**Background**
Glazing contractors rent lifting gear from plant-hire companies for shopfronts, façades and replacement panes. Many panes are too heavy to carry by hand, and the work is often inside a building or under a canopy where no crane reaches. The hire companies want a battery-powered, walk-behind vacuum lifter that one operator can drive, with a fitter guiding the glass. It is a middle-priced product: purchase price matters, but so do few breakdowns and simple repairs.

**Goals**
- Lift 400 kg close to the machine, with the pane's centre up to 2.6 m high.
- Lift 200 kg at 1.3 m ahead of the front wheels, and to 3.1 m high.
- Take panes from an upright rack or lying flat on trestles; turn them between portrait and landscape, and face them to either side.
- Creep for the last centimetres.
- Travel at 3.5 km/h, and climb short 5 % ramps with a 400 kg pane.

**Constraints**
- The heaviest panes measure at least 2.1 × 1.3 m.
- The grip holds twice the rated load. No single failed hose, pump or power supply may drop a pane.
- With its glass-holding gear stripped for transport, the machine passes a door 950 mm wide and 2.0 m high.
- Ready for work, with its arm level, it is at most 3.1 m long, to fit a goods lift.
- Mass is at most 1,500 kg, the limit of the hirers' tail lifts.
- It works outdoors in rain, from −10 to 45 °C.
- It recharges overnight from a 230 V, 10 A socket.
- Volume is 150 a year.

The maker is a general builder of lifting and site machines. It can machine, weld, cut, form and paint metal, and has regional suppliers of castings, forgings, mouldings, gears, springs, hydraulics, pneumatics and electronics.

## Design

**What the pane does to the machine**

The glass hangs in front of everything, so I start with tipping. A 400 kg pane close in and a 200 kg pane far out are similar moments, which suggests an arm that changes length. A fixed arm that reaches 1.3 m ahead of the tyres puts its cups 1.5 m ahead of the axle and makes the machine about 3.3 m long, and the goods lift allows 3.1 m. I therefore choose a two-part telescopic boom with 750 mm of stroke.

The boom pivots 1,350 mm up, on a column 1,325 mm behind the front axle. Level and drawn in, the cup faces stand 942 mm ahead of that axle; run out, 1,692 mm.

At 1,280 kg, with the centre of gravity an estimated 0.8 m behind the axle, the machine tips at 1,280 × 0.8 / 0.942 = 1,090 kg drawn in. Running out moves about 160 kg forward by 0.75 m, so the tipping load there is about 530 kg. Both are over 2.6 times the rating.

**Three wheels and a narrow door**

Two idle wheels carry the front and one driven, steered wheel the tail. A driven front axle would have more weight on it, but needs a differential, and the tail would still need steering. The rear drive wheel comes as a bought unit with motor, gears and brake, and steers 80° each way by tiller.

Its difficulty is grip. With 400 kg on the cups it carries (1,024 − 377) / 1.55 = 417 kg. A 5 % ramp takes 820 N plus about 330 N of rolling drag, so the tyre needs a friction of 0.28. That is why there are four 60 mm counterweight plates of 85 kg each, two on each side of the tail, below the column. Without them the wheel would carry about 134 kg and spin on a wet ramp.

The unit gives 110 N m continuously, or 880 N at the tyre, and 300 N m briefly, or 2,400 N. Ramps therefore have to be short. Its 16 N m brake acts through 24:1 gearing and holds 3,070 N.

The door fixes the width at 840 mm over the tyres, which is little against sideways tipping. A wider fixed axle would not pass, so two outriggers fold back along the body. Opened, their castors stand 925 mm from the centre line and ride 4 mm above the floor, ready to catch a tilt without dragging.

**Raising, reaching, tilting**

One nearly upright cylinder pushes the boom 465 mm ahead of its pivot. The pane alone makes 400 × 9.81 × 2.267 = 8.9 kN m at level, or 61 bar on a 63 mm bore. With the booms and head I estimate 94 bar in the worst position, at −30°. A 50 mm bore would need about 150 bar there and leave little under the 180 bar relief valve. At 160 bar and its shortest lever, 325 mm, the 63 mm cylinder gives 16 kN m.

The telescope cylinder has a 40 mm bore and 28 mm rod. It draws in with 641 mm² × 16 MPa = 10.3 kN, against roughly 4 kN of weight and pad friction with the boom down.

The tilt works hardest with the head level. A 400 kg pane 505 mm from the tilt pin, plus the head, then asks about 2.2 kN m, and the cylinder with its rocker and links gives about 4. At its shortest lever, with the head 96° below the boom's line, it gives 2.3, but there the head hangs at least 41° down and asks only about 1.8 (400 × 9.81 × 0.42 m, plus the head). The linkage is worth its extra pins because it lets the head turn through 140°, from a flat pane to an upright one.

The boom sections are S355 tubes, 180 × 140 × 8 and 140 × 100 × 6 mm. The outer one sees at most about 30 MPa from the pane, so strength alone would allow lighter tube. Acetal pads on shims guide the sections, and a steel roller at the mouth takes the heavy downward load.

**Holding and turning the glass**

Four 300 mm cups stand on centres of 1,550 × 835 mm. Over their lips that is 1,850 × 1,135 mm, inside the smallest heavy pane. Each holds 4,200 N at −60 kPa. On an upright pane friction does the work: at 0.5, four cups carry 8.4 kN against 3.9 kN.

One vacuum circuit would be cheaper, but one cut hose would drop the pane. I use two, each with pump, check valve, reservoir and a valve that keeps its state without power, and each feeding two diagonal cups.

Swing and rotation are by hand, locked by spring plungers every 30° and 45°. Motors would add cost and weight at the far end of the boom. The pane alone puts about 15.5 kN on the front spindle bearing (3,924 N × 269 / 68, from bearing middles), so both spindle bearings are taper rollers. Vacuum tubes pass the head as free coils instead of a rotary union. A sliding dog stops the frame after one full turn, before they wind up.

**Making 150 a year**

That volume does not pay for casting patterns, so the structure is flame- and laser-cut plate, sawn tube and turned bosses, welded and painted. Each 12 mm spine plate runs in one piece from the nose to the tail and up the column, so no seam carries the boom. Where welding would spoil a bore, I bore afterwards, or hold the bored plates in line on a mandrel while they are welded. The steering housing is not welded at all: a collar and ring nut clamp it in the tail, so its bearing seats stay as the lathe left them.

Cylinders, valves, power pack, cups, castors and wheels are bought. Most pins are zinc-plated C45 in bronze-lined bushes, closed by screwed caps.

**Oil, air and current**

Oil hoses loop behind the pivot to steel pipes on the boom's left; vacuum lines run along its right. Every cylinder has a holding valve on its port, so a burst hose does not lower the pane. A creep valve passes 0.8 l/min unless the fast key is held. That moves the lift rod 4.3 mm/s and the cups 21 mm/s at level, drawn in.

A load limiter reads cylinder pressures and strokes. With a pane on the cups, it frees full travel speed only while the boom is drawn in and no more than 5° above level. An interlock stops lifting unless both circuits are held or both empty. Two 12 V, 100 Ah batteries stand beside the lift cylinder.

**Putting it together, and mending it**

The counterweights go on by hoist before the boxes, which would be in its way. Then follow the boxes, the boom with its cylinders, the head and the cup frame. For service, four screws free the hood, four bolts the drive wheel, and shims behind the pads take up wear.

**Check against the brief**

- 400 kg at 2.6 m: met, 2.9 m at 55°.
- 200 kg at 3.1 m high and 1.3 m ahead: each met, with 3.5 m high at 55° and 1.49 m ahead of the tyres at level, but not both at once. At 1.3 m ahead the pane's centre reaches 2.4 m. Whether the hirers need both together is still to be asked; if so, the boom must be longer.
- Rack, trestles, turning: met; at its worst angle the tilt has about a quarter more moment than it needs.
- Facing aside: missed until the swing is interlocked. The head turns far enough, but the pane then hangs 505 − 165 = 340 mm from the centre line, inside the front tyres, so its lower edge must stay more than 400 mm up or ahead of them, and the outriggers must be open. Interlocks must keep the swing plunger locked until both outriggers are open with their castors down, and must hold the outriggers so while the pane faces aside. Their locks, their switches and the wiring out to the head have still to be worked out.
- Creep: to be tested. Lowering is about 1.45 times as fast as raising, and the cups move faster still when high and far out.
- 3.5 km/h: met, 4.0 empty and, by calculation, with a pane carried low. With a pane higher up or further out, the controller holds the speed down. At 4.0 km/h, or 1.11 m/s, a turn pushes sideways hardest with the drive wheel at 45°, by 1.11² / (2 × 1.55) = 0.4 m/s². With 400 kg carried low, I estimate the centre of gravity 0.9 m up and 0.27 m inside the line from a front tyre to the drive wheel, so tipping takes 9.81 × 0.27 / 0.9 = 2.9 m/s². Tipping tests must confirm the limits.
- 5 % ramp: met by calculation for short climbs; wet grip to be tested.
- Pane size: met, 1,850 × 1,135 mm over the lips against 2,100 × 1,300 mm.
- Twice the load: missed with four cups. At a friction of 0.5 they hold 2.1 times the load upright, but 2.1 / √(1 + 0.5²) = 1.9 with the head 27° below level, where the weight also pulls the pane off them. The eight asked for below hold 3.8 there; to be tested on wet glass.
- Single failure: missed, in rain and on dry glass. At a friction of 0.5, two cups hold 1.07 times 400 kg upright, but 0.96 times with the head 27° down. Below a friction of 0.53 a full load would slip there. A dead pump or supply leaves the vacuum shut in by the valves; leak tests must show for how long. The lost circuit is the design's worst shortfall, and an assessor who wants a factor of two from each circuit would halve the rating. The frame must carry eight such cups, on bars that all come off for the door, four to a circuit: one circuit then holds 4 × 4,200 N × 0.5 = 8.4 kN, 2.1 times 400 kg upright and 1.9 times at that lean, which the assessor has yet to judge, and a full load down to a friction of 0.24. Their layout has still to be worked out: four in a row on each bar would reach nearly 50 mm lower than the cups do now, and meet the floor sooner with the boom out and down. Wet tests must confirm the grip, and the tilt and tipping sums must take in the added weight.
- Door: met, 840 mm wide (about 880 if a stowed castor swivels outward) and about 1.78 m high, with the cup bars off, the head level, the beam upright and the boom lowered 15°.
- Length: met, about 2.75 m.
- Mass: met, 1,280 kg.
- Weather and temperature: to be tested.
- Recharge: met; 80 Ah at 15 A takes 5.3 h, plus topping up.
- Price: not costed.
- Few breakdowns, simple repairs: not shown; the lives of welds, bushes and bearings must be worked out, and repairs timed on a prototype.

The model that follows does not yet have the extra cups or the swing interlocks. Both hold up its release.

design.py (build123d, millimetres) builds the pieces and their assembly, and ends with product, the parts list, where each made piece names the folder of its shop programs. Its other words: bodies: what moves as one, the first standing still; joins: how the copies of a body hold; joints: a tree, each at 0 in the pose drawn; stops: copies that meet at the end of a range; loops: pins that close a linkage; couples: gears, screws, belts and cables; followers: pushed along until they touch; rolls: how it runs on the floor; cables: drawn only; order: each copy with the way it comes from, and how far; show: about six seconds of the product at work; along: threaded on before the wire is fixed; pushed: stays until it is moved on; yearly: how many are made in a year; spec: the ratings, loads, sizes and flows of such a product; drives: what moves each axis; tools: tool points with their payload; tolerances: datums, sizes and fits that matter, by piece. Part 1 of 6:

FILE: design.py
"""Walk-behind glass vacuum lifter, 400 kg, four cups. The front is -x, the left side -y; x = 0 is the front axle."""

import math

from build123d import *


# ---------------------------------------------------------------- pose
LIFT = 46  # boom above level
EXTENSION = 695  # telescope drawn out
TILT = 4  # head above the line of the boom
LIFT_RANGE, TILT_RANGE = (-30, 55), (-96, 44)
STEER_RANGE, SWING_RANGE, ROTATION_RANGE, TILLER_RANGE, OUTRIGGER_RANGE = 80, 90, 180, 85, 90

# ---------------------------------------------------------------- stock and fits
SKIN, SHEET, WEB, PLATE, SLAB = 2, 3, 6, 12, 20
BEND_R = 3
RUN = 0.05  # comes off every pin
SLIDING, HOUSED = 0.02, 0.03  # a cone that a nut sets slides on its shaft (g6); outer rings are so tight in their housing (N7)
SLIP = 0.3  # a tube in the cut hole that it is welded into
END_PLAY = 1  # a boss or eye between two cheeks
FORK_PLAY = 3  # the same, where a rolled tube or a long weld sets the cheeks' width
JIG_PLAY = 0.2  # a pin in two holes that are finished first and welded in line on a mandrel
LEAD_IN = 0.8
CLEAR = {3: 3.4, 4: 4.5, 5: 5.5, 6: 6.6, 8: 9, 10: 11, 12: 13.5}  # clearance holes, ISO 273
PITCH = {3: 0.5, 4: 0.7, 5: 0.8, 6: 1, 8: 1.25, 10: 1.5, 12: 1.75, 16: 2, 20: 2.5}
G18, G14, G38 = (9.7, 0.907), (13.2, 1.337), (16.7, 1.337)  # ISO 228 pipe threads: diameter, pitch
FINE = 1.5  # pitch of the lock nuts and the index plunger

# ---------------------------------------------------------------- chassis
FLOOR_Z = 156  # top of the floor plate
BODY_X, BODY_Y = 226, 320  # front face and half width of the body
NOSE_X, NOSE_Y, NOSE_Z = -60, 220, 280
DECK_Z = 256
SPINE_IN = 55  # half the gap between the spine plates
SPINE_Y = SPINE_IN + PLATE
TAIL_X, TAIL_LOW, TAIL_Z = 1680, 380, 610
TAIL_TOP_X, TAIL_BOTTOM_X = 1060, 1400  # where these plates begin
FLOOR_END, DRAIN_D = 1170, 16
LASH_D, LASH_R = 50, 50  # lashing eyes in the floor plate, between the front wheels and under the tail: hole, and its centre to the edge
LASH_X = (NOSE_X - 35, FLOOR_END - LASH_R)
LEAN = 10  # bulkhead and column lean back
SLOPE = math.tan(math.radians(LEAN))
BULKHEAD_X = 966  # its rear face, on the floor
AXLE_Z, AXLE_D, AXLE_WALL, AXLE_Y, AXLE_SEAT = 200, 70, 12.5, 300, 50
AXLE_SLIP = 1.5  # the tube as rolled; it bears on the top of its holes
STEER_X = 1550
PIVOT = (1325, 1350)
LIFT_FOOT = (855, 250)
PUMP_X, PUMP_Z, PUMP_BOLT, PUMP_BRACKET = 515, 290, 72, (180, 110)
SPINE = [(NOSE_X + PLATE, FLOOR_Z), (FLOOR_END, FLOOR_Z), (1345, TAIL_LOW, 110), (TAIL_X, TAIL_LOW), (TAIL_X, TAIL_Z), (1000, TAIL_Z, 30),
         (640, PUMP_Z, 60), (400, PUMP_Z, 60), (300, DECK_Z, 60), (NOSE_X + PLATE, DECK_Z)]
COLUMN_R, COLUMN_DEEP, COLUMN_KNEE, COLUMN_WEB, WEB_INSET = 108, 235, 1265, 640, 10
COLUMN_ROOT = 30  # radius where the column leaves the spine; a cap on its webs keeps the rain out
COLUMN_X = PIVOT[0] - COLUMN_R / math.cos(math.radians(LEAN)) - (PIVOT[1] - TAIL_Z) * SLOPE  # front edge, at its foot
LEDGE_T = 50
LEDGE_REAR = [(1030, BODY_Y), (FLOOR_END, 200)]
LEDGE = [(978, SPINE_Y), (978, BODY_Y), *LEDGE_REAR, (FLOOR_END, SPINE_Y)]
WEIGHT_T, WEIGHT_PLATES, WEIGHT_STUD = 60, 2, 22
WEIGHT_HOLE, WEIGHT_DROP = 25, (0, 1.5)  # a plate sits on the ledge and on the rear stud, whose hole lies so much lower
HOIST_X, HOIST_EYE, HOIST_TAP = 1290, 12, 24  # thread for a DIN 580 eye bolt over a plate's centre of gravity, plugged
WEIGHT = [(985, FLOOR_Z + LEDGE_T), (1178, FLOOR_Z + LEDGE_T), (1325, 387, 150), (1650, 387, 8), (1650, 607, 8), (1056, 607, 30)]
WEIGHT_STUDS = [(1255, 484), (1580, 484)]
HOIST_AT = (HOIST_X, WEIGHT[-1][1], WEIGHT_T / 2)
WEIGHT_Y = SPINE_Y + WEIGHT_PLATES * WEIGHT_T
PANEL_SCREWS = [(760, 497), (845, 497)]
PANEL_CLIPS = {(900, 609): 110, (699, 337): 150}  # screws in the right panel, and the way that the cable clip behind each points
WAY_D, WAY_BORE = 56, 48  # holes for cables and hoses, and their grommets
BULKHEAD_WAYS, BULKHEAD_WAY_UP = (170, -135, -215), 555  # to the left, and up the slope
FRONT_WAYS, FRONT_WAY_Z = (-150, 150), 400
TAIL_WAY_X = 1420
INLET_AT, INLET_CUT, INLET_HOLES, EARTH_AT = (255, 440), (27.5, 32), (40, 0), (255, 370)  # IEC 60320 C14 with its fuse
ISOLATOR_AT, ISOLATOR_D, ISOLATOR_HOLES, ISOLATOR_POST = (-270, 490), 44, (0, 64), (12, 10, 60)  # battery master switch
HORN_AT, HORN, HORN_STUD = (130, 380), (90, 38), 8
LIMITER_AT, LIMITER, LIMITER_HOLES = (-160, 370), (130, 80, 35), (116, 0)  # load moment limiter

# ---------------------------------------------------------------- hood and nose cover
ARCH_FRONT, ARCH_REAR, ARCH_R = (BODY_X, 440), (1067, 731), 1730  # lower edge of the hood
RIM, BEVEL, PANEL_LAP = 35, 55, 30
COVER_GAP = 0.5
RIVET_NUT_HOLE, RIVET_NUT_D, RIVET_NUT_BODY, RIVET_NUT_NECK = 9, 6, 8.9, 7.2  # blind rivet nut M6
RIVET_NUT_HEAD, RIVET_NUT_HT, RIVET_NUT_L, RIVET_NUT_TL = 13, 1.5, 15.5, 6.5
HOOD_X, HOOD_Y = BODY_X - 4, BODY_Y + RIVET_NUT_HT
HOOD_SLOT_X, HOOD_SLOT = 810, 96
HOOD_SCREW_X, HOOD_SCREW_UP = (254, 1030), 12
COVER_X, COVER_Y, COVER_LOW = NOSE_X - COVER_GAP - SKIN, NOSE_Y + COVER_GAP, 256
COVER_PATH = [(BODY_X - 1, 466), (80, 462), (COVER_X, 372), (COVER_X, COVER_LOW)]
COVER_SCREWS = [(-25, 268), (195, 268)]

# ---------------------------------------------------------------- column boxes
BOX_X, BOX_Z, BOX_DEEP, BOX_LIP = (1085, 1385), (828, 1148), 191, 24
BOX_Y = SPINE_Y + BOX_DEEP
BOX_L, BOX_H = BOX_X[1] - BOX_X[0], BOX_Z[1] - BOX_Z[0] - 2 * SHEET
BOX_MID = (sum(BOX_X) / 2, sum(BOX_Z) / 2)
BOX_PATH = [(BOX_LIP - BOX_L / 2, BOX_DEEP), (-BOX_L / 2, BOX_DEEP), (-BOX_L / 2, 0), (BOX_L / 2, 0), (BOX_L / 2, BOX_DEEP), (BOX_L / 2 - BOX_LIP, BOX_DEEP)]
LID_SCREWS = [(a * (BOX_L / 2 - 14), b * 143) for a in (-1, 1) for b in (-1, 0, 1)]
GASKET_T, GASKET_SQUEEZED, GASKET_RIM = 3, 2, 10  # foam under each lid
BOX_BOLTS = [(x, z) for x in (1215, 1335) for z in (865, 1111)]
CROSS_WAY, CROSS_WAY_D = (1275, 1111), 28  # from box to box through the column
BOX_WAYS, BOX_WAY_Y = (1160, 1310), 185
GLANDS, GLAND_D, GLAND_H = [(1235, 130), (1235, 215), (1235, 172)], 16, 25  # M16x1.5, for the pendant, the tiller and its switch
CLINCH_HOLE = 6.4  # M5 self-clinching nuts
STOP_X, KEY_X, GAUGE_X, CONTROL_Y = 1150, 1225, (1285, 1335), 205
BUTTON_HOLE, GAUGE_CUT = 22.3, 30.4  # IEC 60947-5-1 panel hole
METER_X, METER_CUT, METER_DEEP = 1110, (24, 37), 45  # battery gauge
DIAL_Z, DIAL, DIAL_NECK, DIAL_HOLE, SOUNDER_Z = (1025, 1085), (39, 26), 8, 10, 955  # vacuum gauges and sounder in the rear wall
MOUNT_SIZE = (240, 296)
MOUNT_Y = SPINE_Y + SHEET + WEB
CONTROLLER_AT, CONTROLLER, CONTROLLER_HOLES = (1202, 925), (160, 85, 55), (146, 0)
CONTACTOR_AT, CONTACTOR, CONTACTOR_HOLES = (1320, 927), (56, 90, 65), (0, 76)
RECEIVER_AT, RECEIVER, RECEIVER_HOLES = (1328, 1038), (44, 104, 32), (0, 90)
BOARD_AT, BOARD, BOARD_HOLES, STANDOFF = (1210, 1035), (180, 120, 2.4), (170, 110), 10
PLUG_Y, PLUG_H = 51, 12  # of the board's sockets
VALVE_CHANNELS = ["lift up", "lift down", "boom out", "boom in", "tilt up", "tilt down", "fast"]
SOCKETS = {"radio": (-58, PLUG_Y), "pendant": (-17, PLUG_Y), "panel": (16, PLUG_Y), "charger": (36, PLUG_Y), "controller": (49, PLUG_Y), "supply": (68, PLUG_Y),
           "valves": (-40, -PLUG_Y), "limiter": (-4, -PLUG_Y), "circuit 1": (28, -PLUG_Y), "circuit 2": (62, -PLUG_Y)}
FOOT_T = 3  # flanges of the bought units
BANK_X, BANK_Y, BANK_TOP = (1205, 1375), (92, 246), 970  # valve bank
PORTS_X, PORTS_Z, PORT_X, PORT_PITCH = 1437, (885, 970), 1412, 38  # its port block, behind the box
RELIEF_THREAD = 20
BANK_MID = sum(BANK_Y) / 2
BANK_BOLTS = (1235, 1345)
PORT_Y = [-(BANK_MID + (k - 1.5) * PORT_PITCH) for k in range(4)]
PORT_WINDOW = ((BANK_Y[0] - SPINE_Y - 1, BANK_Y[1] - SPINE_Y + 1), (PORTS_Z[0] - BOX_MID[1] - 1, PORTS_Z[1] - BOX_MID[1] + 1))
RELIEF_AT = (PORTS_X, -BANK_MID + PORT_PITCH, sum(PORTS_Z) / 2)
CREEP_AT, CREEP_L = (BANK_X[0], -BANK_MID, 930), 58
BYPASS_AT = (BANK_X[0], -BANK_MID - PORT_PITCH, CREEP_AT[2])
TILT_RELIEFS = [(BANK_X[0], -BANK_MID + way * PORT_PITCH, 870) for way in (-1, 1)]
PENDANT_AT, PENDANT = (1480, 1038), (64, 195, 50)
PENDANT_LUG_Z, MAGNET = (1050, 1110), (30, 10)
MAGNET_UP = sum(PENDANT_LUG_Z) / 2 - PENDANT_AT[1]
AERIAL_AT, AERIAL_H = (1290, 160), 92

# ---------------------------------------------------------------- under the hood
BATTERY_AT, BATTERY, POST = (785, 196), (330, 172, 220), (130, 50, 14)
BATTERY_ROD_Y, BATTERY_ROD, ROD_DEEP = 91, 260, 18
BATTERY_STOP, BATTERY_FOOT, BATTERY_PLAY = (120, 25), (326, 168), 2
CHARGER, FUSE = (200, 110, 60), (120, 46, 42)
PUMP_AXIS, PUMP_PILOT, PUMP_BLOCK, MOTOR, TANK = 88, 80, (110, 70, 110), (115, 200), (160, 250)
PUMP_FLANGE, PUMP_FLANGE_HOLES, TANK_NECK = 10, (94, 94), (100, 24)
VACUUM_PUMP_AT, VACUUM_PUMP_HOLES = (380, 195), (64, 0)
RESERVOIR_X, RESERVOIR_D, RESERVOIR_L, RESERVOIR_UP, RESERVOIR_HOLES = (50, 160), 90, 250, 62, (0, 290)
RESERVOIR_TOP, PUMP_SWITCH_H = RESERVOIR_UP + RESERVOIR_D / 2 + 6, 38

# ---------------------------------------------------------------- front wheels
TYRE_D, TREAD, TYRE_W, TRACK_Y, LUGS = 400, 80, 96, 372, 30
RIM_D, RIM_FLANGE, RIM_DISC = 203, 232, 8
WHEEL_BEARING = (30, 62, 16)  # 6206-2RS
HUB_Y, HUB_D, HUB_BORE, HUB_FLANGE, WHEEL_PCD, WHEEL_BOLTS = (318, 392), 85, 54, 170, 140, 5
HUB_FACE = TRACK_Y - RIM_DISC
HUB_LIP, HUB_FLOAT, WHEEL_HOLE = 7, 1, 20  # the inboard bearing lies behind a circlip, the outboard one clear of its shoulder
HUB_CLIP = (65, 2, 2.15)  # DIN 472 for a 62 bore: groove, thickness, width of the groove
STUB_IN, STUB_END, STUB_COLLAR, AXLE_THREAD = 230, 420, 39, 20

# ---------------------------------------------------------------- drive wheel, steering, tiller
DRIVE_D, DRIVE_W, DRIVE_TOP, DRIVE_JOURNAL, DRIVE_RIM = 250, 80, 313, 150, 200
DRIVE_PLATE, DRIVE_BOLTS = (190, 150, 18), (130, 100)
BRAKE_D, BRAKE_Y = 110, (105, 135)
TAPER = (40, 80, 19.75)  # taper roller bearing 30208
HOUSING_D, HOUSING_BORE, COLLAR_D = 100, 70, 50
HOUSING_Z, KINGPIN_COLLAR = (333, 645), 345
HOUSING_COLLAR, HOUSING_NECK, HOUSING_SLIP = (120, 24), (96, 630), 0.5  # its collar bears under the tail, and a ring nut holds it there
HOUSING_NUT, HOUSING_PITCH = (130, 18), 2  # KM20
NIPPLE, NIPPLE_TAP, NIPPLE_Z = 6, 8, (TAIL_LOW - HOUSING_COLLAR[1] / 2, 654)  # DIN 71412 A, for the lower and the upper bearing
UPPER_BACK = 625  # shoulder under the upper bearing
KINGPIN_NECK, KINGPIN_TOP, NECK_D, CROSS_BOLT_Z, CROSS_HOLE = 660, 730, 30, 700, 10.2
KINGPIN_WAIST, WAIST_D = (368, 622), 39.4  # between the bearing seats
TAPER_SEAT, WHEEL_SEAT = TAPER[1] - HOUSED, WHEEL_BEARING[1] - HOUSED
LOCK_NUT = (58, 9)  # KM8
SEAL_W = 10
TAPER_INSIDE = dict(cone=18, cup=16, corner=1.5, roller=9.4, rollers=17, race=13.856, lean=11.992, apex=-131.026, reach=144.387)
FLANGE_R, EAR_R, PEG_R, PEG_D = 98, 125, 114, 25
HUB_SKIRT, SKIRT_D, TILLER_NECK, TILLER_HUB_TOP, NUT_ROOM = (633, 668), 108, 48, 735, 64
SKIRT_BORE = (HOUSING_NECK[0] + 1, HOUSING_Z[1] + 2)  # the skirt hangs over the housing's neck and sheds the rain
TILLER_HINGE, TILLER_X, TILLER_TOP, TILLER_KNEE, TILLER_R, TILLER_TAIL = (1580, 783), 1710, 1400, 45, 150, 28
TILLER_TUBE, TILLER_BOLT, SLEEVE_D, THRUST_WASHER = (50, 40, 3, 6), (12, 60), 20, (37, 13, 3)
FORK_Y, SLEEVE_L = TILLER_NECK / 2 + WEB, TILLER_NECK - 2 * THRUST_WASHER[2] - END_PLAY
GAS_SPRING = dict(length=285, stroke=100, rod=8, tube=18, body=142, eye=16, thick=10, end=20)  # stands the tiller up
SPRING_BOSS, SPRING_SCREW, SPRING_TAP = (TILLER_X, 985), (8, 12), 13
TILLER_STOP_D, TILLER_STOP_AT = 14, 50
SENSOR, SENSOR_R, SENSOR_GAP = (12, 1, 45), 44, 2  # M12x1 inductive switch; it sees the tiller from 8 to 77 degrees down
TILLER_WAY_Z, TILLER_WAY_D, SPIGOT_L = 1010, 12, 50
TILLER_HEAD = [(0, -28, 30, 28), (35, -31, 48, 44), (110, -32, 74, 66), (200, -32, 78, 60), (268, -28, 66, 52)]  # height, front, rear, half width
GRIP_BOSS = (46, 94)  # diameter, half length
HEAD_SEAM, HEAD_KEYS, HORN_KEY = -4, [(140, 70), (170, 68)], (-35, 190)
GRIP_D, GRIP = 32, [(28, 40, 232), (31, 120, 231), (62, 182, 190), (78, 178, 125), (52, 118, 78), (28, 36, 70)]

# ---------------------------------------------------------------- outriggers
HINGE, HINGE_PIN = (375, 365), 20
LOCK_R, LOCK_D, LOCK_HOLE = 38, 16, 16.5  # the drop pin has one hole for the folded arm and one for the open arm
ARM, ARM_WALL, ARM_REACH, BLOCK_L = 60, 4, 560, 100
ARM_Z = FLOOR_Z + END_PLAY
LUG_Z = ARM_Z + ARM + END_PLAY
LUG_X, LUG_Y, LUG_R = (335, 433), 420, 40
EAR = [(318, BODY_Y), (324, LUG_Y, 10), (422, LUG_Y, LUG_R), (442, BODY_Y)]
HINGE_POST, POST_BOLTS = (160, 88), (130, 60)  # four bolts hold the side panel to a post that carries the lug
HINGE_POST_AT = (sum(LUG_X) / 2, FLOOR_Z + HINGE_POST[1] / 2)
STOP_PIN = (14, 40)
ARM_STOPS = [(HINGE[0] - ARM / 2 - STOP_PIN[0] / 2, HINGE[1] + 36), (HINGE[0] + 45, HINGE[1] - ARM / 2 - STOP_PIN[0] / 2)]  # open, folded
CASTOR_PLATE, CASTOR_HOLES = (100, 85), (80, 60)
# Each castor sits on a holder that turns over on a stem along the arm. Lengths run from the castor's centre
STEM_D, STEM_PLAY, STEM, STEM_GROOVE, SOCKET = 30, 0.2, (-35, 65), (19, 9), (-37, 43)
STEM_SCREW_AT, STEM_PIN_AT, STEM_PIN, STEM_PIN_HOLE = -22, 5, (10, 69.5), 10.2
SOCKET_CHAMFER = 5  # the seat passes its corners by 4 mm, as it does the tube's
HOLDER_END, SEAT_BACK, SEAT_T, SEAT_UP = 48, -52, 8, 43  # turned down, the wheel rides 4 mm over the floor
CASTOR_D, CASTOR_W, CASTOR_H, CASTOR_TRAIL = 105, 32, 132, 22
CASTOR_Z = ARM_Z + ARM / 2 + SEAT_UP + SEAT_T

# ---------------------------------------------------------------- boom: x forward from the pivot, y up, z across
BOOM_V = 210  # axis of the sections above the pivot
OUTER, OUTER_U, MOUTH_MITRE = (180, 140, 8, 16), (-135, 1240), 21  # high, wide, wall, corner
BOOM_LOW, BOOM_TOP, BOOM_IN = BOOM_V - OUTER[0] / 2, BOOM_V + OUTER[0] / 2, OUTER[1] / 2
BOOM_Y = BOOM_IN + PLATE
TELE_V = 52
TELE_FOOT, LIFT_HEAD, ROLLER_AT, ROLLER_D = (147, TELE_V), (465, -15), (1245, 110), 60
PIVOT_CHEEK = [(0, 0, 122), (160, -18, 15), (160, 70, 20), (150, 228, 15), (-140, 232, 12)]
SLING_AT, SLING_D = (462, 362), 40  # lifting bar between the cheeks, over the centre of gravity with the boom level and in
LIFT_CHEEK = [(*LIFT_HEAD, 46), (595, 130, 20), (590, 290, 20), (*SLING_AT, 28), (412, 310, 18), (410, 145, 18)]
CHEEK_SLOT = (505, 215, 100, 44)
BRIDGE_AT, BRIDGE_L, BRIDGE_ANGLE = (590, 304), 80, 150
COLLAR_U = (1210, 1278)
COLLAR = [(COLLAR_U[0], 78, 25), (COLLAR_U[1], 78, 25), (COLLAR_U[1], BOOM_TOP + PLATE, 4), (COLLAR_U[0], BOOM_TOP + PLATE, 4)]
TAIL_PATH = [(OUTER_U[0] - SHEET, BOOM_TOP), (-186, 252), (-186, BOOM_LOW), (OUTER_U[0], BOOM_LOW)]
PIPE_D, PIPE_WALL, PIPE_U, PIPE_PITCH = 12, 1.5, (95, 1295), 56
CLAMP_U, CLAMP = (140, 1255), (30, 92, 30)
PIPE_Y = BOOM_Y + CLAMP[2] / 2
CLIP_AT, CLIP_ANGLE = (-80, 100), 135  # P-clips on the cheeks keep hoses and tubes out of the tiller's sweep
HOSE_CLIP, TUBE_CLIP, CLIP_BAND, CLIP_TAB, CLIP_REACH = 35, 18, (15, 2), 1.6, 8
PIVOT_SHIM, NOSE_SHIM, ROLLER_SHIM = (50, 40, 1), (35, 25, 1), (28, 20, 1)  # DIN 988; as many go in as leave up to 1 mm of end play
PAD_D, PAD_T, PAD_CHAMFER, PAD_SINK, MOUTH_PAD_U = 60, 10.7, 2, 2.5, 1175
SIDE_PAD, SIDE_PAD_SCREWS = (108, 80), (70, 0)  # as high as the inner boom's flat, to take the twist of a pane that is swung aside
SHIM = 1  # under each pad; 0 to 2 mm of them set 0.3 of play in the tubes as rolled
PAD_SCREW, SINK_D, INSERT = 6, 13.5, (7, 8)  # ISO 10642, in a brass insert

# ---------------------------------------------------------------- inner boom and tilt: x forward from the tilt pin
RETRACTED = 1762
INNER, INNER_U, NOSE_MITRE = (140, 100, 6, 12), (-1872, -331), -24
NOSE_IN = INNER[1] / 2
TAIL_PAD_U = INNER_U[0] + 45
TILT_PIN, TELE_HEAD, ROCKER_PIN, TILT_FOOT = (0, 80), (-452, TELE_V), (-241, 117), (-835, 370)
NOSE = [(*TILT_PIN, 48), (-362, 368, 20), (-418, 376, 30), (-905, 391, 10), (-905, 339, 10), (-422, 312, -22), (-420, 146, -20), (*TELE_HEAD, 33)]
ROCKER_L, ROCKER_R, LINK_L, LINK_SAG, LINK_W, EYE_R = 280, 38, 360, 70, 66, 30
ROCKER_IN, LINK_IN, LINK_PIN_L, LINK_KEY_Z = 15, 28, 90, 25.5
CIRCLIP = (23.9, 1.2, 34)  # DIN 471 for a 25 shaft: groove, thickness, outside

# ---------------------------------------------------------------- head: x toward the glass from the tilt pin
LINK_EYE, HEAD_AXIS, SWING_A = (36, 104), 60, 165
LUG_HALF, LUG_FRONT, QUADRANT_BACK = 54, 140, 100
LUG = [(0, 0, 40), (QUADRANT_BACK, HEAD_AXIS - LUG_HALF, 0), (LUG_FRONT, HEAD_AXIS - LUG_HALF, 0), (LUG_FRONT, HEAD_AXIS + LUG_HALF, 0),
       (QUADRANT_BACK, HEAD_AXIS + LUG_HALF, 0), (*LINK_EYE, EYE_R)]
QUADRANT_R, QUADRANT_EAR, SWING_LOCK_R, SWING_STOP_R, SWING_STOP = 105, (-40, 132), 85, 120, (25, 26)
SWING_WASHER = (54, 32, 1.5)  # ISO 6525 thrust washer
YOKE_IN = LUG_HALF + PLATE + SWING_WASHER[2] + END_PLAY
YOKE_R, YOKE_HALF = 45, 75
DISC_A, DISC_D, DISC_GAP, INDEX_R, INDEX_STEP = 312, 250, 2, 100, 45
HUB_A = (226, DISC_A + PLATE)
SPINDLE_FLANGE, SPINDLE_COLLAR, SPINDLE_PILOT, SPINDLE_STEP = (140, 14), 60, (50, 8), 256
SPINDLE_BOLT, SPINDLE_BOLT_R, SPINDLE_BOLT_ANGLES = 12, 60, (55, 90, 125)  # on both sides of the beam
FLANGE_A = HUB_A[1] + DISC_GAP
INDEX_A = FLANGE_A + SPINDLE_FLANGE[1]
FRONT_TAPER, FRONT_BACK, SPINDLE_SEAL_W, SPINDLE_NIPPLE_A = (50, 80, 20), 294, 8, 270  # taper roller bearing 32010 and the shoulder behind it
FRONT_INSIDE = dict(cone=20, cup=15.5, corner=1, roller=6.8, rollers=24, race=15.75, lean=14.25, apex=-116.6, reach=130)
DOG_R, DOG_HEAD, DOG_SHANK, DOG_PLAY, STOP_DOWEL = 79, (16, 15), (12, 11), 0.4, (10, 24)  # a sliding stop gives the frame one full turn and no more
DOWEL_HOLE = STOP_DOWEL[0] - 0.03  # reamed under size, to grip the hardened dowel
INDEX_PLUNGER = dict(d=20, pitch=1.5, thread=33, pin=12, travel=12, flats=22, boss=30)
SWING_PLUNGER = dict(d=24, pitch=2, thread=32, pin=16, travel=16, flats=27, boss=40)
INDEX_HOLE, SWING_HOLE = INDEX_PLUNGER["pin"] + 0.5, SWING_PLUNGER["pin"] + 0.5
BEAM, BEAM_WALL, BEAM_L = 60, 4, 1490
BEAM_A = INDEX_A + PLATE + BEAM / 2
BAR, BAR_WALL, BAR_L, BAR_Y, STUB_L, STUB_WALL = 50, 3, 990, 775, 260, 5
KNOB_Y, WELD_NUT = 715, (14, 6.5, 10.5)  # DIN 929 M8: flats, height, hole
BAR_PIN_Y, BAR_PIN, BAR_PIN_HOLE, R_CLIP = 640, (12, 70, 64.5), 12.5, (2.5, 45)  # ISO 2341 B: shank, length, cross hole; DIN 11024
BAR_WASHER, BAR_SIDE_HOLE = (24, 13, 2.5), 8
CUP_D, CUP_PITCH, CUP_A, CUP_BACK_D, CUP_STEM = 300, 835, 505, 195, 16
CUP_SEAT, STEM_END = 437, 318  # back of the cup's boss, and the end of its stem
SPRING, SPRING_COILS, SPRING_FREE = (3, 26), 4, 35  # wire, outside
MANIFOLD, MANIFOLD_HOLES, MANIFOLD_PITCH = (110, 44, 26), (94, 0), 18
BEAM_CLIP = (-12, 200)
COVER_DEEP, COVER_FLOOR, COVER_PCD, COVER_BOLTS, COVER_TAP = 18, 4, 90, 4, 10  # of the spindle cover
COVER_A = HUB_A[0] - COVER_DEEP

# ---------------------------------------------------------------- pins, bushes, cylinders
CAP_D, SMALL_CAP_D, CAP_T, CAP_SCREW, TAP_DEEP = 55, 35, 6, 10, 23
BOOM_PIN, LIFT_PIN, SMALL_PIN = 40, 30, 25
BUSH = {40: (44, 40), 30: (34, 30), 25: (28, 25), 20: (23, 25)}  # ISO 3547: outside, length
BUSH_LEAD = 1
KEY_W, KEY_L, KEY_SEAT = 6, 10, 3.5  # DIN 6885 B; a key under one cap keeps a pin from turning in its plates
KEYWAY = (6.2, 2.8)  # in the plates: width and depth
BOSS = {40: 70, 30: 50, 25: 45}
LIFT_RAM = dict(bore=63, rod=35, tube=75, pin=LIFT_PIN, eye=52, foot_w=2 * SPINE_IN - FORK_PLAY, head_w=2 * BOOM_IN - FORK_PLAY,
                closed=850, stroke=650, front=800, tail=0, ports=(130, 745), gauges=(62,), sensed=True)
TELE_RAM = dict(bore=40, rod=28, tube=50, pin=SMALL_PIN, eye=45, foot_w=2 * BOOM_IN - FORK_PLAY, head_w=2 * NOSE_IN - FORK_PLAY,
                closed=RETRACTED + TELE_HEAD[0] - TELE_FOOT[0], stroke=750, front=980, tail=0, ports=(95, 930), gauges=(), sensed=True)
TILT_RAM = dict(bore=63, rod=28, tube=75, pin=SMALL_PIN, eye=45, foot_w=2 * NOSE_IN - FORK_PLAY, head_w=2 * ROCKER_IN - END_PLAY,
                closed=480, stroke=280, front=440, tail=110, ports=(-20, 385), gauges=(), sensed=False)
RAM_BASE, PISTON, PORT_UP = 45, 45, 12
OIL_RAIL, OIL_WAY = (20, 10), 5  # where a stroke sensor fills the base, a drilled rail leads from the first port to behind the piston: wide and high, bore
OIL_MOUTH, OIL_MOUTH_X, PISTON_STEP = 6, RAM_BASE + 5, (3, 10)  # the piston's back is stepped, so deep and so long, and never covers the mouth of that way
PROBE_HEAD, PROBE_D, PROBE_BORE, PROBE_SOCKET = (28, 18), 7, 10, (12, 16)  # stroke sensor with an M12 socket
PROBE_X = RAM_BASE - PROBE_HEAD[1] / 2
VALVE_BLOCK, ELBOW_UP, FITTING_L, LOAD_SENSOR_L = (56, 36, 34), 22, 62, 66


# ---------------------------------------------------------------- sizes that follow from those above
def polar(r, degrees, about=(0, 0)):
    return (about[0] + r * math.cos(math.radians(degrees)), about[1] + r * math.sin(math.radians(degrees)))


def heading(a, b):
    return math.degrees(math.atan2(b[1] - a[1], b[0] - a[0]))


def grid(at, pitch):
    """The two or four screws of a pattern."""
    return sorted({(at[0] + a * pitch[0] / 2, at[1] + b * pitch[1] / 2) for a in (-1, 1) for b in (-1, 1)})


ARCH_ANGLE, ARCH_HALF = heading(ARCH_FRONT, ARCH_REAR), math.dist(ARCH_FRONT, ARCH_REAR) / 2
ARCH_SAG = ARCH_R - math.sqrt(ARCH_R**2 - ARCH_HALF**2)
ARCH_CENTRE = polar(ARCH_SAG - ARCH_R, ARCH_ANGLE + 90, polar(ARCH_HALF, ARCH_ANGLE, ARCH_FRONT))
HALF_ROOT = math.sqrt(0.5)
BEVEL_R = (ARCH_HALF**2 + (ARCH_SAG * HALF_ROOT) ** 2) / (2 * ARCH_SAG * HALF_ROOT)


def arch(x, rise):
    """The point at x of the hood's arch, lifted by rise."""
    cx, cz = polar(rise, ARCH_ANGLE + 90, ARCH_CENTRE)
    return (x, cz + math.sqrt(ARCH_R**2 - (x - cx) ** 2))


def bulkhead_x(z):
    return BULKHEAD_X + (z - FLOOR_Z) * SLOPE


def arch_end(rise, ahead=WEB + 2):
    """Where that arch ends, so far ahead of the bulkhead's rear face."""
    point = ARCH_REAR
    for _ in range(4):
        point = arch(bulkhead_x(point[1]) - ahead, rise)
    return point


def arch_span(rise):
    """Both ends of the hood at that rise, along the arch's chord from its middle."""
    along = Vector(polar(1, ARCH_ANGLE))
    return [(Vector(p) - Vector(ARCH_CENTRE)).dot(along) for p in (arch(HOOD_X, rise), arch_end(rise))]


def bevel_edge(rise, hand):
    """Ends and middle of one long edge of a hood bevel, seen square to the strip."""
    front, rear = arch_span(rise)
    return [(hand * p, (rise - RIM) / HALF_ROOT + (math.sqrt(ARCH_R**2 - p**2) - ARCH_R) * HALF_ROOT) for p in (front, (front + rear) / 2, rear)]


HOOD_SCREWS = [arch(x, HOOD_SCREW_UP) for x in HOOD_SCREW_X]
HOOD_HALF = HOOD_Y - BEVEL
HOOD_SLOT_P = (Vector(arch(HOOD_SLOT_X, RIM + BEVEL)) - Vector(ARCH_CENTRE)).dot(Vector(polar(1, ARCH_ANGLE)))
LINK_HEAD = polar(math.hypot(*LINK_EYE), heading((0, 0), LINK_EYE) + TILT, TILT_PIN)
LINK_SPAN = math.dist(ROCKER_PIN, LINK_HEAD)
ROCKER_ANGLE = heading(ROCKER_PIN, LINK_HEAD) + math.degrees(math.acos((ROCKER_L**2 + LINK_SPAN**2 - LINK_L**2) / (2 * ROCKER_L * LINK_SPAN)))
ROCKER_TIP = polar(ROCKER_L, ROCKER_ANGLE, ROCKER_PIN)
TILLER_LEG = (TILLER_X - TILLER_HINGE[0]) / math.cos(math.radians(TILLER_KNEE))  # hinge to the corner of the knee
TILLER_CORNER = polar(TILLER_LEG, TILLER_KNEE, TILLER_HINGE)
TILLER_START = polar(-TILLER_TAIL, TILLER_KNEE, TILLER_HINGE)
TILLER_STOPS = [polar(way * (TILLER_TUBE[0] + TILLER_STOP_D) / 2, angle + 90, polar(TILLER_STOP_AT, angle, TILLER_HINGE))
                for way, angle in ((1, TILLER_KNEE), (-1, TILLER_KNEE - TILLER_RANGE))]
PEG_ANGLE = math.degrees(math.asin(PEG_D / 2 / PEG_R))
SENSOR_AT = polar(SENSOR_R, TILLER_KNEE - TILLER_RANGE / 2, TILLER_HINGE)
AXLE_HOLE = (0, AXLE_Z - AXLE_SLIP / 2)
DOG_ANGLE = round(2 * math.degrees(math.asin((DOG_HEAD[0] + STOP_DOWEL[0]) / 4 / DOG_R)), 1) + 0.1  # to each side: a little more than from dog to dowel when they touch
SPINDLE_BOLTS = [polar(SPINDLE_BOLT_R, way * angle) for way in (-1, 1) for angle in SPINDLE_BOLT_ANGLES]
LOCKS = [polar(LOCK_R, angle, HINGE) for angle in (0, OUTRIGGER_RANGE)]
HINGE_PIN_L = LUG_Z + PLATE - FLOOR_Z + SLAB
SWING_PIN_L = 2 * (YOKE_IN + PLATE)
SWING_BOSS_L = 2 * (YOKE_IN - SWING_WASHER[2]) - END_PLAY


# ================================================================ sketches and features that several pieces use
def outline(corners):
    """A polygon; a third number rounds that corner."""
    with BuildSketch() as sketch:
        Polygon(*[corner[:2] for corner in corners], align=None)
        for x, y, *radius in corners:
            if radius:
                fillet(sketch.vertices().sort_by_distance((x, y, 0))[0], radius[0])
    return sketch.sketch


def belt(circles):
    """The outline that runs anticlockwise round circles (x, y, r); r = 0 is a corner, a negative r a hollow."""
    runs = []
    for a, b in zip(circles, circles[1:] + circles[:1]):
        out = heading(a, b) - math.degrees(math.acos((a[2] - b[2]) / math.dist(a[:2], b[:2])))
        runs.append((polar(a[2], out, a), polar(b[2], out, b), out))
    with BuildSketch() as sketch:
        with BuildLine():
            for before, run, circle in zip(runs[-1:] + runs, runs, circles):
                if circle[2]:
                    TangentArc(before[1], run[0], tangent=polar(1, before[2] + 90))
                Line(run[0], run[1])
        make_face()
    return sketch.sketch


def inside(path, t):
    """The inner face of a strip whose outer face follows a path that only turns left."""
    ways = [heading(a, b) for a, b in zip(path, path[1:])]
    turns = [(b - a) % 360 for a, b in zip(ways, ways[1:])]
    corners = [polar(t / math.cos(math.radians(turn / 2)), way + 90 + turn / 2, p) for p, way, turn in zip(path[1:], ways, turns)]
    return [polar(t, ways[0] + 90, path[0]), *corners, polar(t, ways[-1] + 90, path[-1])]


def bent(path, t):
    """Section of a strip that is bent along that path."""
    inner = inside(path, t)
    return outline([path[0], *[(*p, BEND_R + t) for p in path[1:-1]], path[-1], inner[-1], *[(*p, BEND_R) for p in inner[-2:0:-1]], inner[0]])


def box_section(w, h, wall, r):
    with BuildSketch() as sketch:
        RectangleRounded(w, h, r)
        RectangleRounded(w - 2 * wall, h - 2 * wall, r - wall, mode=Mode.SUBTRACT)
    return sketch.sketch


def mirrored(half):
    """A whole outline from its corners on the +y side."""
    return [*half, *[(x, -y, *r) for x, y, *r in reversed(half)]]


def holes(d, *places):
    with Locations(*places):
        Hole(d / 2)


def step(d, z0, z1, mode=Mode.ADD):
    """One diameter of a turned piece, about Z."""
    with Locations((0, 0, (z0 + z1) / 2)):
        Cylinder(d / 2, abs(z1 - z0), mode=mode)


def bore(d, z0, z1):
    step(d, z0, z1, Mode.SUBTRACT)


def block(x, y, z, mode=Mode.ADD):
    with Locations((sum(x) / 2, sum(y) / 2, sum(z) / 2)):
        Box(abs(x[1] - x[0]), abs(y[1] - y[0]), abs(z[1] - z[0]), mode=mode)


def barrel(d, start, end, mode=Mode.ADD):
    """A round bar or hole from point to point."""
    a, b = Vector(start), Vector(end)
    with Locations(Plane((a + b) / 2, z_dir=b - a)):
        Cylinder(d / 2, (b - a).length, mode=mode)


def rims(builder, *circles):
    """The circular edges (diameter, z) about Z."""
    return [e for e in builder.edges().filter_by(GeomType.CIRCLE)
            if any(abs(2 * e.radius - d) < 1e-3 and (e.arc_center - Vector(0, 0, z)).length < 1e-3 for d, z in circles)]


def facing(at, way):
    """A place whose z points that way."""
    return Plane(at, z_dir=way).location


def ends(frame, half):
    """Both ends of something that lies along a frame's z, each facing outward."""
    return [frame * Pos(0, 0, -half) * Rot(180, 0, 0), frame * Pos(0, 0, half)]


def tapped_end(d, deep):
    """The room of a blind tapped hole under z = 0, with its core and drill point."""
    core, floor = (d - PITCH[d]) / 2, deep + 3 * PITCH[d]
    with BuildPart() as room:
        revolve(Plane.XZ * outline([(0, 0), (d / 2, 0), (d / 2, -deep), (core, -deep), (core, -floor), (0, -floor - 0.6 * core)]), Axis.Z)
    return room.part


def nipple_hole(r, z, wall):
    """The tapped hole of a grease nipple, from the +x side of a round wall."""
    barrel(NIPPLE, (r, 0, z), (r - NIPPLE_TAP, 0, z), Mode.SUBTRACT)
    barrel(NIPPLE - PITCH[NIPPLE], (r, 0, z), (r - wall - 1, 0, z), Mode.SUBTRACT)


def keyed_holes(d, *places, way=1):
    """Pin holes in a plate, each with a keyway along x."""
    holes(d, *places)
    for x, y in places:
        block((x, x + way * (d / 2 + KEYWAY[1])), (y - KEYWAY[0] / 2, y + KEYWAY[0] / 2), (0, PLATE), Mode.SUBTRACT)


def key_seat(d, z):
    """The room, in the +x side of a pin, for a key that ends at z."""
    with BuildPart() as room:
        with BuildSketch(Plane.YZ.offset(d / 2 - KEY_SEAT)):
            with Locations((0, z - KEY_L / 2)):
                SlotCenterToCenter(KEY_L, KEY_W, rotation=90)
        extrude(amount=KEY_W)
    return room.part


def capped_pin(d, length):
    with BuildPart() as pin:
        Cylinder((d - RUN) / 2, length)
        chamfer(pin.edges().filter_by(GeomType.CIRCLE), 2 * LEAD_IN)
        with Locations(*ends(Location(), length / 2)):
            add(tapped_end(CAP_SCREW, TAP_DEEP), mode=Mode.SUBTRACT)
    return pin.part


def keyed_pin(d, length):
    with BuildPart() as pin:
        add(capped_pin(d, length))
        add(key_seat(d, length / 2), mode=Mode.SUBTRACT)
    return pin.part


def bushed_boss(outside, pin, length):
    with BuildPart() as boss:
        Cylinder(outside / 2, length)
        Hole(BUSH[pin][0] / 2)
        chamfer(boss.edges().filter_by(GeomType.CIRCLE), LEAD_IN)
    return boss.part


def strap(length, width, t):
    with BuildPart() as plate:
        block((0, length), (-width / 2, width / 2), (0, t))
    return plate.part


def round_bar(d, length):
    with BuildPart() as bar:
        step(d, 0, length)
    return bar.part


def ring(d, hole, length):
    with BuildPart() as part:
        step(d, 0, length)
        Hole(hole / 2)
    return part.part


# ================================================================ chassis
def make_floor_plate():
    tongue = [(LASH_X[0] - LASH_R, LASH_R, 45), (NOSE_X, LASH_R, 20)]
    with BuildPart() as plate:
        extrude(outline(mirrored([*tongue, (NOSE_X, NOSE_Y), (BODY_X, NOSE_Y), (BODY_X, BODY_Y), *EAR, *LEDGE_REAR])), amount=SLAB)
        holes(LASH_D, *[(x, 0) for x in LASH_X])
        holes(HINGE_PIN, *mirrored([HINGE]))
        holes(LOCK_HOLE, *mirrored(LOCKS))
        holes(STOP_PIN[0], *mirrored(ARM_STOPS))
        holes(8, *mirrored(grid(BATTERY_AT, (0, 2 * BATTERY_ROD_Y))))
        holes(DRAIN_D, *mirrored([(BODY_X + 45, NOSE_Y - 60), (NOSE_X + 130, NOSE_Y - 60)]))  # drains
    return plate.part


def make_spine_plate():
    """One plate from the nose to the tail and up the column, so that no seam carries the boom."""
    rear = COLUMN_X + COLUMN_DEEP
    with BuildPart() as plate:
        extrude(outline(SPINE), amount=PLATE)
        extrude(belt([(COLUMN_X, TAIL_Z, 0), (rear, TAIL_Z, 0), (rear + (COLUMN_KNEE - TAIL_Z) * SLOPE, COLUMN_KNEE, 0), (*PIVOT, COLUMN_R)]), amount=PLATE)
        fillet([plate.edges().filter_by(Axis.Z).sort_by_distance((x, TAIL_Z, 0))[0] for x in (COLUMN_X, rear)], COLUMN_ROOT)
        holes(BOSS[BOOM_PIN] + SLIP, PIVOT)
        holes(CROSS_WAY_D, CROSS_WAY)
        holes(8, *BOX_BOLTS)
        holes(AXLE_D + AXLE_SLIP, AXLE_HOLE)
        keyed_holes(LIFT_PIN, LIFT_FOOT)
        holes(WEIGHT_STUD + SLIP, *WEIGHT_STUDS)
    return plate.part


def make_tail_top():
    with BuildPart() as plate:
        block((TAIL_TOP_X, TAIL_X), (-SPINE_IN, SPINE_IN), (0, PLATE))
        holes(HOUSING_D + HOUSING_SLIP, (STEER_X, 0))
        holes(WAY_D, (TAIL_WAY_X, 0))
        holes(DRAIN_D, (COLUMN_X + COLUMN_DEEP / 2, 0))  # drains the column
    return plate.part


def make_tail_bottom():
    with BuildPart() as plate:
        block((TAIL_BOTTOM_X, TAIL_X), (-SPINE_IN, SPINE_IN), (0, PLATE))
        holes(HOUSING_D + HOUSING_SLIP, (STEER_X, 0))
    return plate.part


def make_tail_end():
    return strap(TAIL_Z - TAIL_LOW - 2 * PLATE, 2 * SPINE_IN, PLATE)


def make_kingpin_housing():
    (low, high), (collar, thick), (neck, shoulder) = HOUSING_Z, HOUSING_COLLAR, HOUSING_NECK
    with BuildPart() as housing:
        step(HOUSING_D, low, shoulder)
        step(neck, shoulder, high)
        step(collar, TAIL_LOW - thick, TAIL_LOW)
        bore(HOUSING_BORE, low, high)
        bore(TAPER_SEAT, low, KINGPIN_COLLAR + TAPER[2])
        bore(TAPER_SEAT, UPPER_BACK, high)
        chamfer(rims(housing, (TAPER_SEAT, low), (TAPER_SEAT, high), (neck, high), (HOUSING_D, shoulder)), LEAD_IN)
        nipple_hole(collar / 2, NIPPLE_Z[0], (collar - HOUSING_BORE) / 2)
    return housing.part


def make_steering_stop():
    return round_bar(PEG_D, TAIL_LOW - DRIVE_TOP - 2)


def make_nose_side():
    with BuildPart() as plate:
        block((NOSE_X + PLATE, BODY_X), (FLOOR_Z, NOSE_Z), (0, PLATE))
        holes(AXLE_D + AXLE_SLIP, AXLE_HOLE)
        holes(6, *COVER_SCREWS)
    return plate.part


def make_nose_front():
    return strap(NOSE_Z - FLOOR_Z, 2 * NOSE_Y, PLATE)


def make_axle_tube():
    seat = AXLE_Y - STUB_IN
    with BuildPart() as tube:
        step(AXLE_D, 0, 2 * AXLE_Y)
        Hole(AXLE_D / 2 - AXLE_WALL)
        bore(AXLE_SEAT, 0, seat)
        bore(AXLE_SEAT, 2 * AXLE_Y - seat, 2 * AXLE_Y)
        chamfer(rims(tube, (AXLE_SEAT, 0), (AXLE_SEAT, 2 * AXLE_Y)), LEAD_IN)
    return tube.part


def make_stub_axle():
    seat, shank = WHEEL_BEARING[0] - 0.01, AXLE_SEAT - RUN
    with BuildPart() as stub:
        step(shank, STUB_IN, HUB_Y[0] - 8)
        step(STUB_COLLAR, HUB_Y[0] - 8, HUB_Y[0])
        step(seat, HUB_Y[0], HUB_Y[1] - 3)
        step(AXLE_THREAD, HUB_Y[1] - 3, STUB_END)
        chamfer(rims(stub, (shank, STUB_IN), (seat, HUB_Y[1] - 3)), LEAD_IN)
        chamfer(rims(stub, (AXLE_THREAD, STUB_END)), 2 * LEAD_IN)
    return stub.part


def make_nose_deck():
    with BuildPart() as plate:
        block((NOSE_X + PLATE, BODY_X), (PLATE - NOSE_Y, NOSE_Y - PLATE), (0, WEB))
        holes(5, *[p for x in RESERVOIR_X for p in grid((x, 0), RESERVOIR_HOLES)])
    return plate.part


def make_pump_bracket():
    with BuildPart() as plate:
        block((-PUMP_BRACKET[0] / 2, PUMP_BRACKET[0] / 2), (-SPINE_Y - 8, SPINE_Y + 8), (0, PLATE))
        holes(8, *grid((0, 0), (2 * PUMP_BOLT, 0)))
    return plate.part


def make_column_web():
    return strap(COLUMN_WEB, 2 * SPINE_IN, WEB)


def make_column_cap():
    return strap(COLUMN_DEEP - 2 * WEB_INSET, 2 * SPINE_IN, WEB)


def make_pivot_boss():
    return bushed_boss(BOSS[BOOM_PIN], BOOM_PIN, 2 * BOOM_IN - FORK_PLAY)


def make_pendant_lug():
    low, high = PENDANT_LUG_Z
    root = COLUMN_X + COLUMN_DEEP - WEB_INSET
    with BuildPart() as plate:
        extrude(outline([(root + (low - TAIL_Z) * SLOPE, low), (PENDANT_AT[0] + 25, low, 10), (PENDANT_AT[0] + 25, high, 10), (root + (high - TAIL_Z) * SLOPE, high)]), amount=WEB)
    return plate.part


def cross_wall(side, top, notch, t):
    """A wall across the body, y up from the floor, that straddles the spine and follows the hood's section."""
    half = BODY_Y - SHEET
    with BuildPart() as wall:
        extrude(outline([(-half, 0), (half, 0), (half, side), (HOOD_HALF - 2, top), (2 - HOOD_HALF, top), (-half, side)]), amount=t)
        block((-SPINE_Y - SLIP / 2, SPINE_Y + SLIP / 2), (0, notch), (0, t), Mode.SUBTRACT)
    return wall.part

def make_front_wall():
    with BuildPart() as wall:
        add(cross_wall(arch(BODY_X, RIM - 2)[1] - FLOOR_Z, arch(BODY_X, RIM + BEVEL - 4)[1] - FLOOR_Z, DECK_Z + SLIP - FLOOR_Z, WEB))
        holes(WAY_D, *[(y, FRONT_WAY_Z - FLOOR_Z) for y in FRONT_WAYS])
    return wall.part


def make_bulkhead():
    up = 1 / math.cos(math.radians(LEAN))
    with BuildPart() as wall:
        add(cross_wall((arch_end(RIM + 3)[1] - FLOOR_Z) * up, (arch_end(RIM + BEVEL + 3)[1] - FLOOR_Z) * up, (TAIL_Z + SLIP - FLOOR_Z) * up, WEB))
        holes(WAY_D, *[(y, BULKHEAD_WAY_UP) for y in BULKHEAD_WAYS])
        with Locations(INLET_AT):
            Box(*INLET_CUT, 3 * WEB, mode=Mode.SUBTRACT)
        holes(3, *grid(INLET_AT, INLET_HOLES))
        holes(ISOLATOR_D + 1, ISOLATOR_AT)
        holes(5, EARTH_AT, *grid(ISOLATOR_AT, ISOLATOR_HOLES), *grid(LIMITER_AT, LIMITER_HOLES))
        holes(HORN_STUD, HORN_AT)
    return wall.part


def make_ledge():
    with BuildPart() as ledge:
        extrude(outline(LEDGE), amount=LEDGE_T)
    return ledge.part


def make_left_side_panel():
    front, rear = arch(BODY_X, PANEL_LAP), arch_end(PANEL_LAP, 0)
    with BuildPart() as panel:
        with BuildSketch():
            with BuildLine():
                Polyline(front, (BODY_X, FLOOR_Z), (BULKHEAD_X, FLOOR_Z), rear)
                RadiusArc(front, rear, ARCH_R)
            make_face()
        extrude(amount=SHEET)
        block((LUG_X[0] - SLIP / 2, LUG_X[1] + SLIP / 2), (LUG_Z - SLIP / 2, LUG_Z + PLATE + SLIP / 2), (0, SHEET), Mode.SUBTRACT)
        holes(RIVET_NUT_HOLE, *HOOD_SCREWS)
        holes(CLEAR[6], *PANEL_SCREWS)
        holes(CLEAR[8], *grid(HINGE_POST_AT, POST_BOLTS))
    return panel.part


def make_right_side_panel():
    with BuildPart() as panel:
        add(make_left_side_panel())
        holes(CLEAR[6], *PANEL_CLIPS)
    return panel.part


def make_outrigger_lug():
    with BuildPart() as lug:
        extrude(outline([(LUG_X[0], SPINE_Y), (LUG_X[1], SPINE_Y), (LUG_X[1], LUG_Y, LUG_R), (LUG_X[0], LUG_Y, LUG_R)]), amount=PLATE)
        holes(HINGE_PIN, HINGE)
        holes(LOCK_HOLE, *LOCKS)
        holes(5, *grid(VACUUM_PUMP_AT, VACUUM_PUMP_HOLES))
    return lug.part


def make_hinge_post():
    with BuildPart() as post:
        with BuildSketch():
            with Locations(HINGE_POST_AT):
                Rectangle(*HINGE_POST)
        extrude(amount=PLATE)
        block((LUG_X[0] - SLIP / 2, LUG_X[1] + SLIP / 2), (LUG_Z, FLOOR_Z + HINGE_POST[1]), (0, PLATE), Mode.SUBTRACT)
        holes(8, *grid(HINGE_POST_AT, POST_BOLTS))
    return post.part


def make_counterweight():
    with BuildPart() as weight:
        extrude(outline(WEIGHT), amount=WEIGHT_T)
        holes(WEIGHT_HOLE, *[(x, z - drop) for (x, z), drop in zip(WEIGHT_STUDS, WEIGHT_DROP)])
        with Locations(facing(HOIST_AT, (0, 1, 0))):
            add(tapped_end(HOIST_EYE, HOIST_TAP), mode=Mode.SUBTRACT)
    return weight.part


def make_weight_stud():
    root, tip = SPINE_IN + 4, WEIGHT_Y - 1
    with BuildPart() as stud:
        step(WEIGHT_STUD, root, tip)
        chamfer(rims(stud, (WEIGHT_STUD, tip)), 2 * LEAD_IN)
        with Locations((0, 0, tip)):
            add(tapped_end(CAP_SCREW, TAP_DEEP), mode=Mode.SUBTRACT)
    return stud.part


def make_battery_stop():
    return strap(*BATTERY_STOP, WEB)


def make_battery_clamp():
    with BuildPart() as bar:
        with BuildSketch():
            RectangleRounded(30, 2 * BATTERY_ROD_Y + 30, 6)
        extrude(amount=WEB)
        holes(CLEAR[8], *grid((0, 0), (0, 2 * BATTERY_ROD_Y)))
    return bar.part


# ================================================================ hood, nose cover, boxes
def make_hood_top():
    """Rolled to the arch; the origin is the crown of its underside."""
    front, rear = [math.degrees(math.acos(p / ARCH_R)) for p in arch_span(RIM + BEVEL)]
    with BuildPart() as top:
        with BuildSketch(Plane.XZ):
            with BuildLine():
                under = CenterArc((0, -ARCH_R), ARCH_R, rear, front - rear)
                over = CenterArc((0, -ARCH_R), ARCH_R + SKIN, rear, front - rear)
                Line(under @ 0, over @ 0)
                Line(under @ 1, over @ 1)
            make_face()
        extrude(amount=HOOD_HALF, both=True)
        with BuildSketch():
            SlotCenterPoint((HOOD_SLOT_P + ARCH_HALF, 0), (HOOD_SLOT_P, 0), HOOD_SLOT)
        extrude(amount=3 * ARCH_SAG, both=True, mode=Mode.SUBTRACT)  # the lift cylinder stands in this slot
    return top.part


def hood_bevel(hand):
    low, high = bevel_edge(RIM, hand), bevel_edge(RIM + BEVEL, hand)
    with BuildPart() as strip:
        with BuildSketch(Plane.XZ):
            with Locations((0, -BEVEL_R)):
                Circle(BEVEL_R + SKIN)
                Circle(BEVEL_R, mode=Mode.SUBTRACT)
        extrude(amount=3 * BEVEL, both=True)
        with BuildSketch():
            with BuildLine():
                ThreePointArc(*low)
                ThreePointArc(*high)
                Line(low[0], high[0])
                Line(low[2], high[2])
            make_face()
        extrude(amount=2 * ARCH_SAG, both=True, mode=Mode.INTERSECT)
    return strip.part


def make_left_hood_bevel():
    return hood_bevel(1)


def make_right_hood_bevel():
    return hood_bevel(-1)


def make_hood_rim():
    with BuildPart() as rim:
        with BuildSketch():
            with BuildLine():
                low, high = [RadiusArc(arch(HOOD_X, rise), arch_end(rise), ARCH_R) for rise in (0, RIM)]
                Line(low @ 0, high @ 0)
                Line(low @ 1, high @ 1)
            make_face()
        extrude(amount=SKIN)
        holes(CLEAR[6], *HOOD_SCREWS)
    return rim.part


def make_nose_cover():
    with BuildPart() as cover:
        extrude(bent(COVER_PATH, SKIN), amount=2 * COVER_Y)
    return cover.part


def make_nose_cover_side():
    with BuildPart() as side:
        extrude(outline([COVER_PATH[0], *[(*p, BEND_R + SKIN) for p in COVER_PATH[1:-1]], COVER_PATH[-1], (COVER_PATH[0][0], COVER_LOW)]), amount=SKIN)
        holes(CLEAR[6], *COVER_SCREWS)
    return side.part


def box_shell(hand):
    """Back, two walls and two lips; y points away from the column, so x is mirrored on the left (hand = -1)."""
    def on_back(points):
        return [facing((hand * (x - BOX_MID[0]), 0, z - BOX_MID[1]), (0, 1, 0)) for x, z in points]

    with BuildPart() as shell:
        extrude(bent(BOX_PATH, SHEET), amount=BOX_H / 2, both=True)
        with Locations(*on_back(BOX_BOLTS)):
            Hole(CLEAR[8] / 2, SHEET)
        with Locations(*on_back([CROSS_WAY])):
            Hole(CROSS_WAY_D / 2, SHEET)
        with Locations(*[facing((x, BOX_DEEP, z), (0, 1, 0)) for x, z in LID_SCREWS]):
            Hole(CLINCH_HOLE / 2, SHEET)
    return shell.part
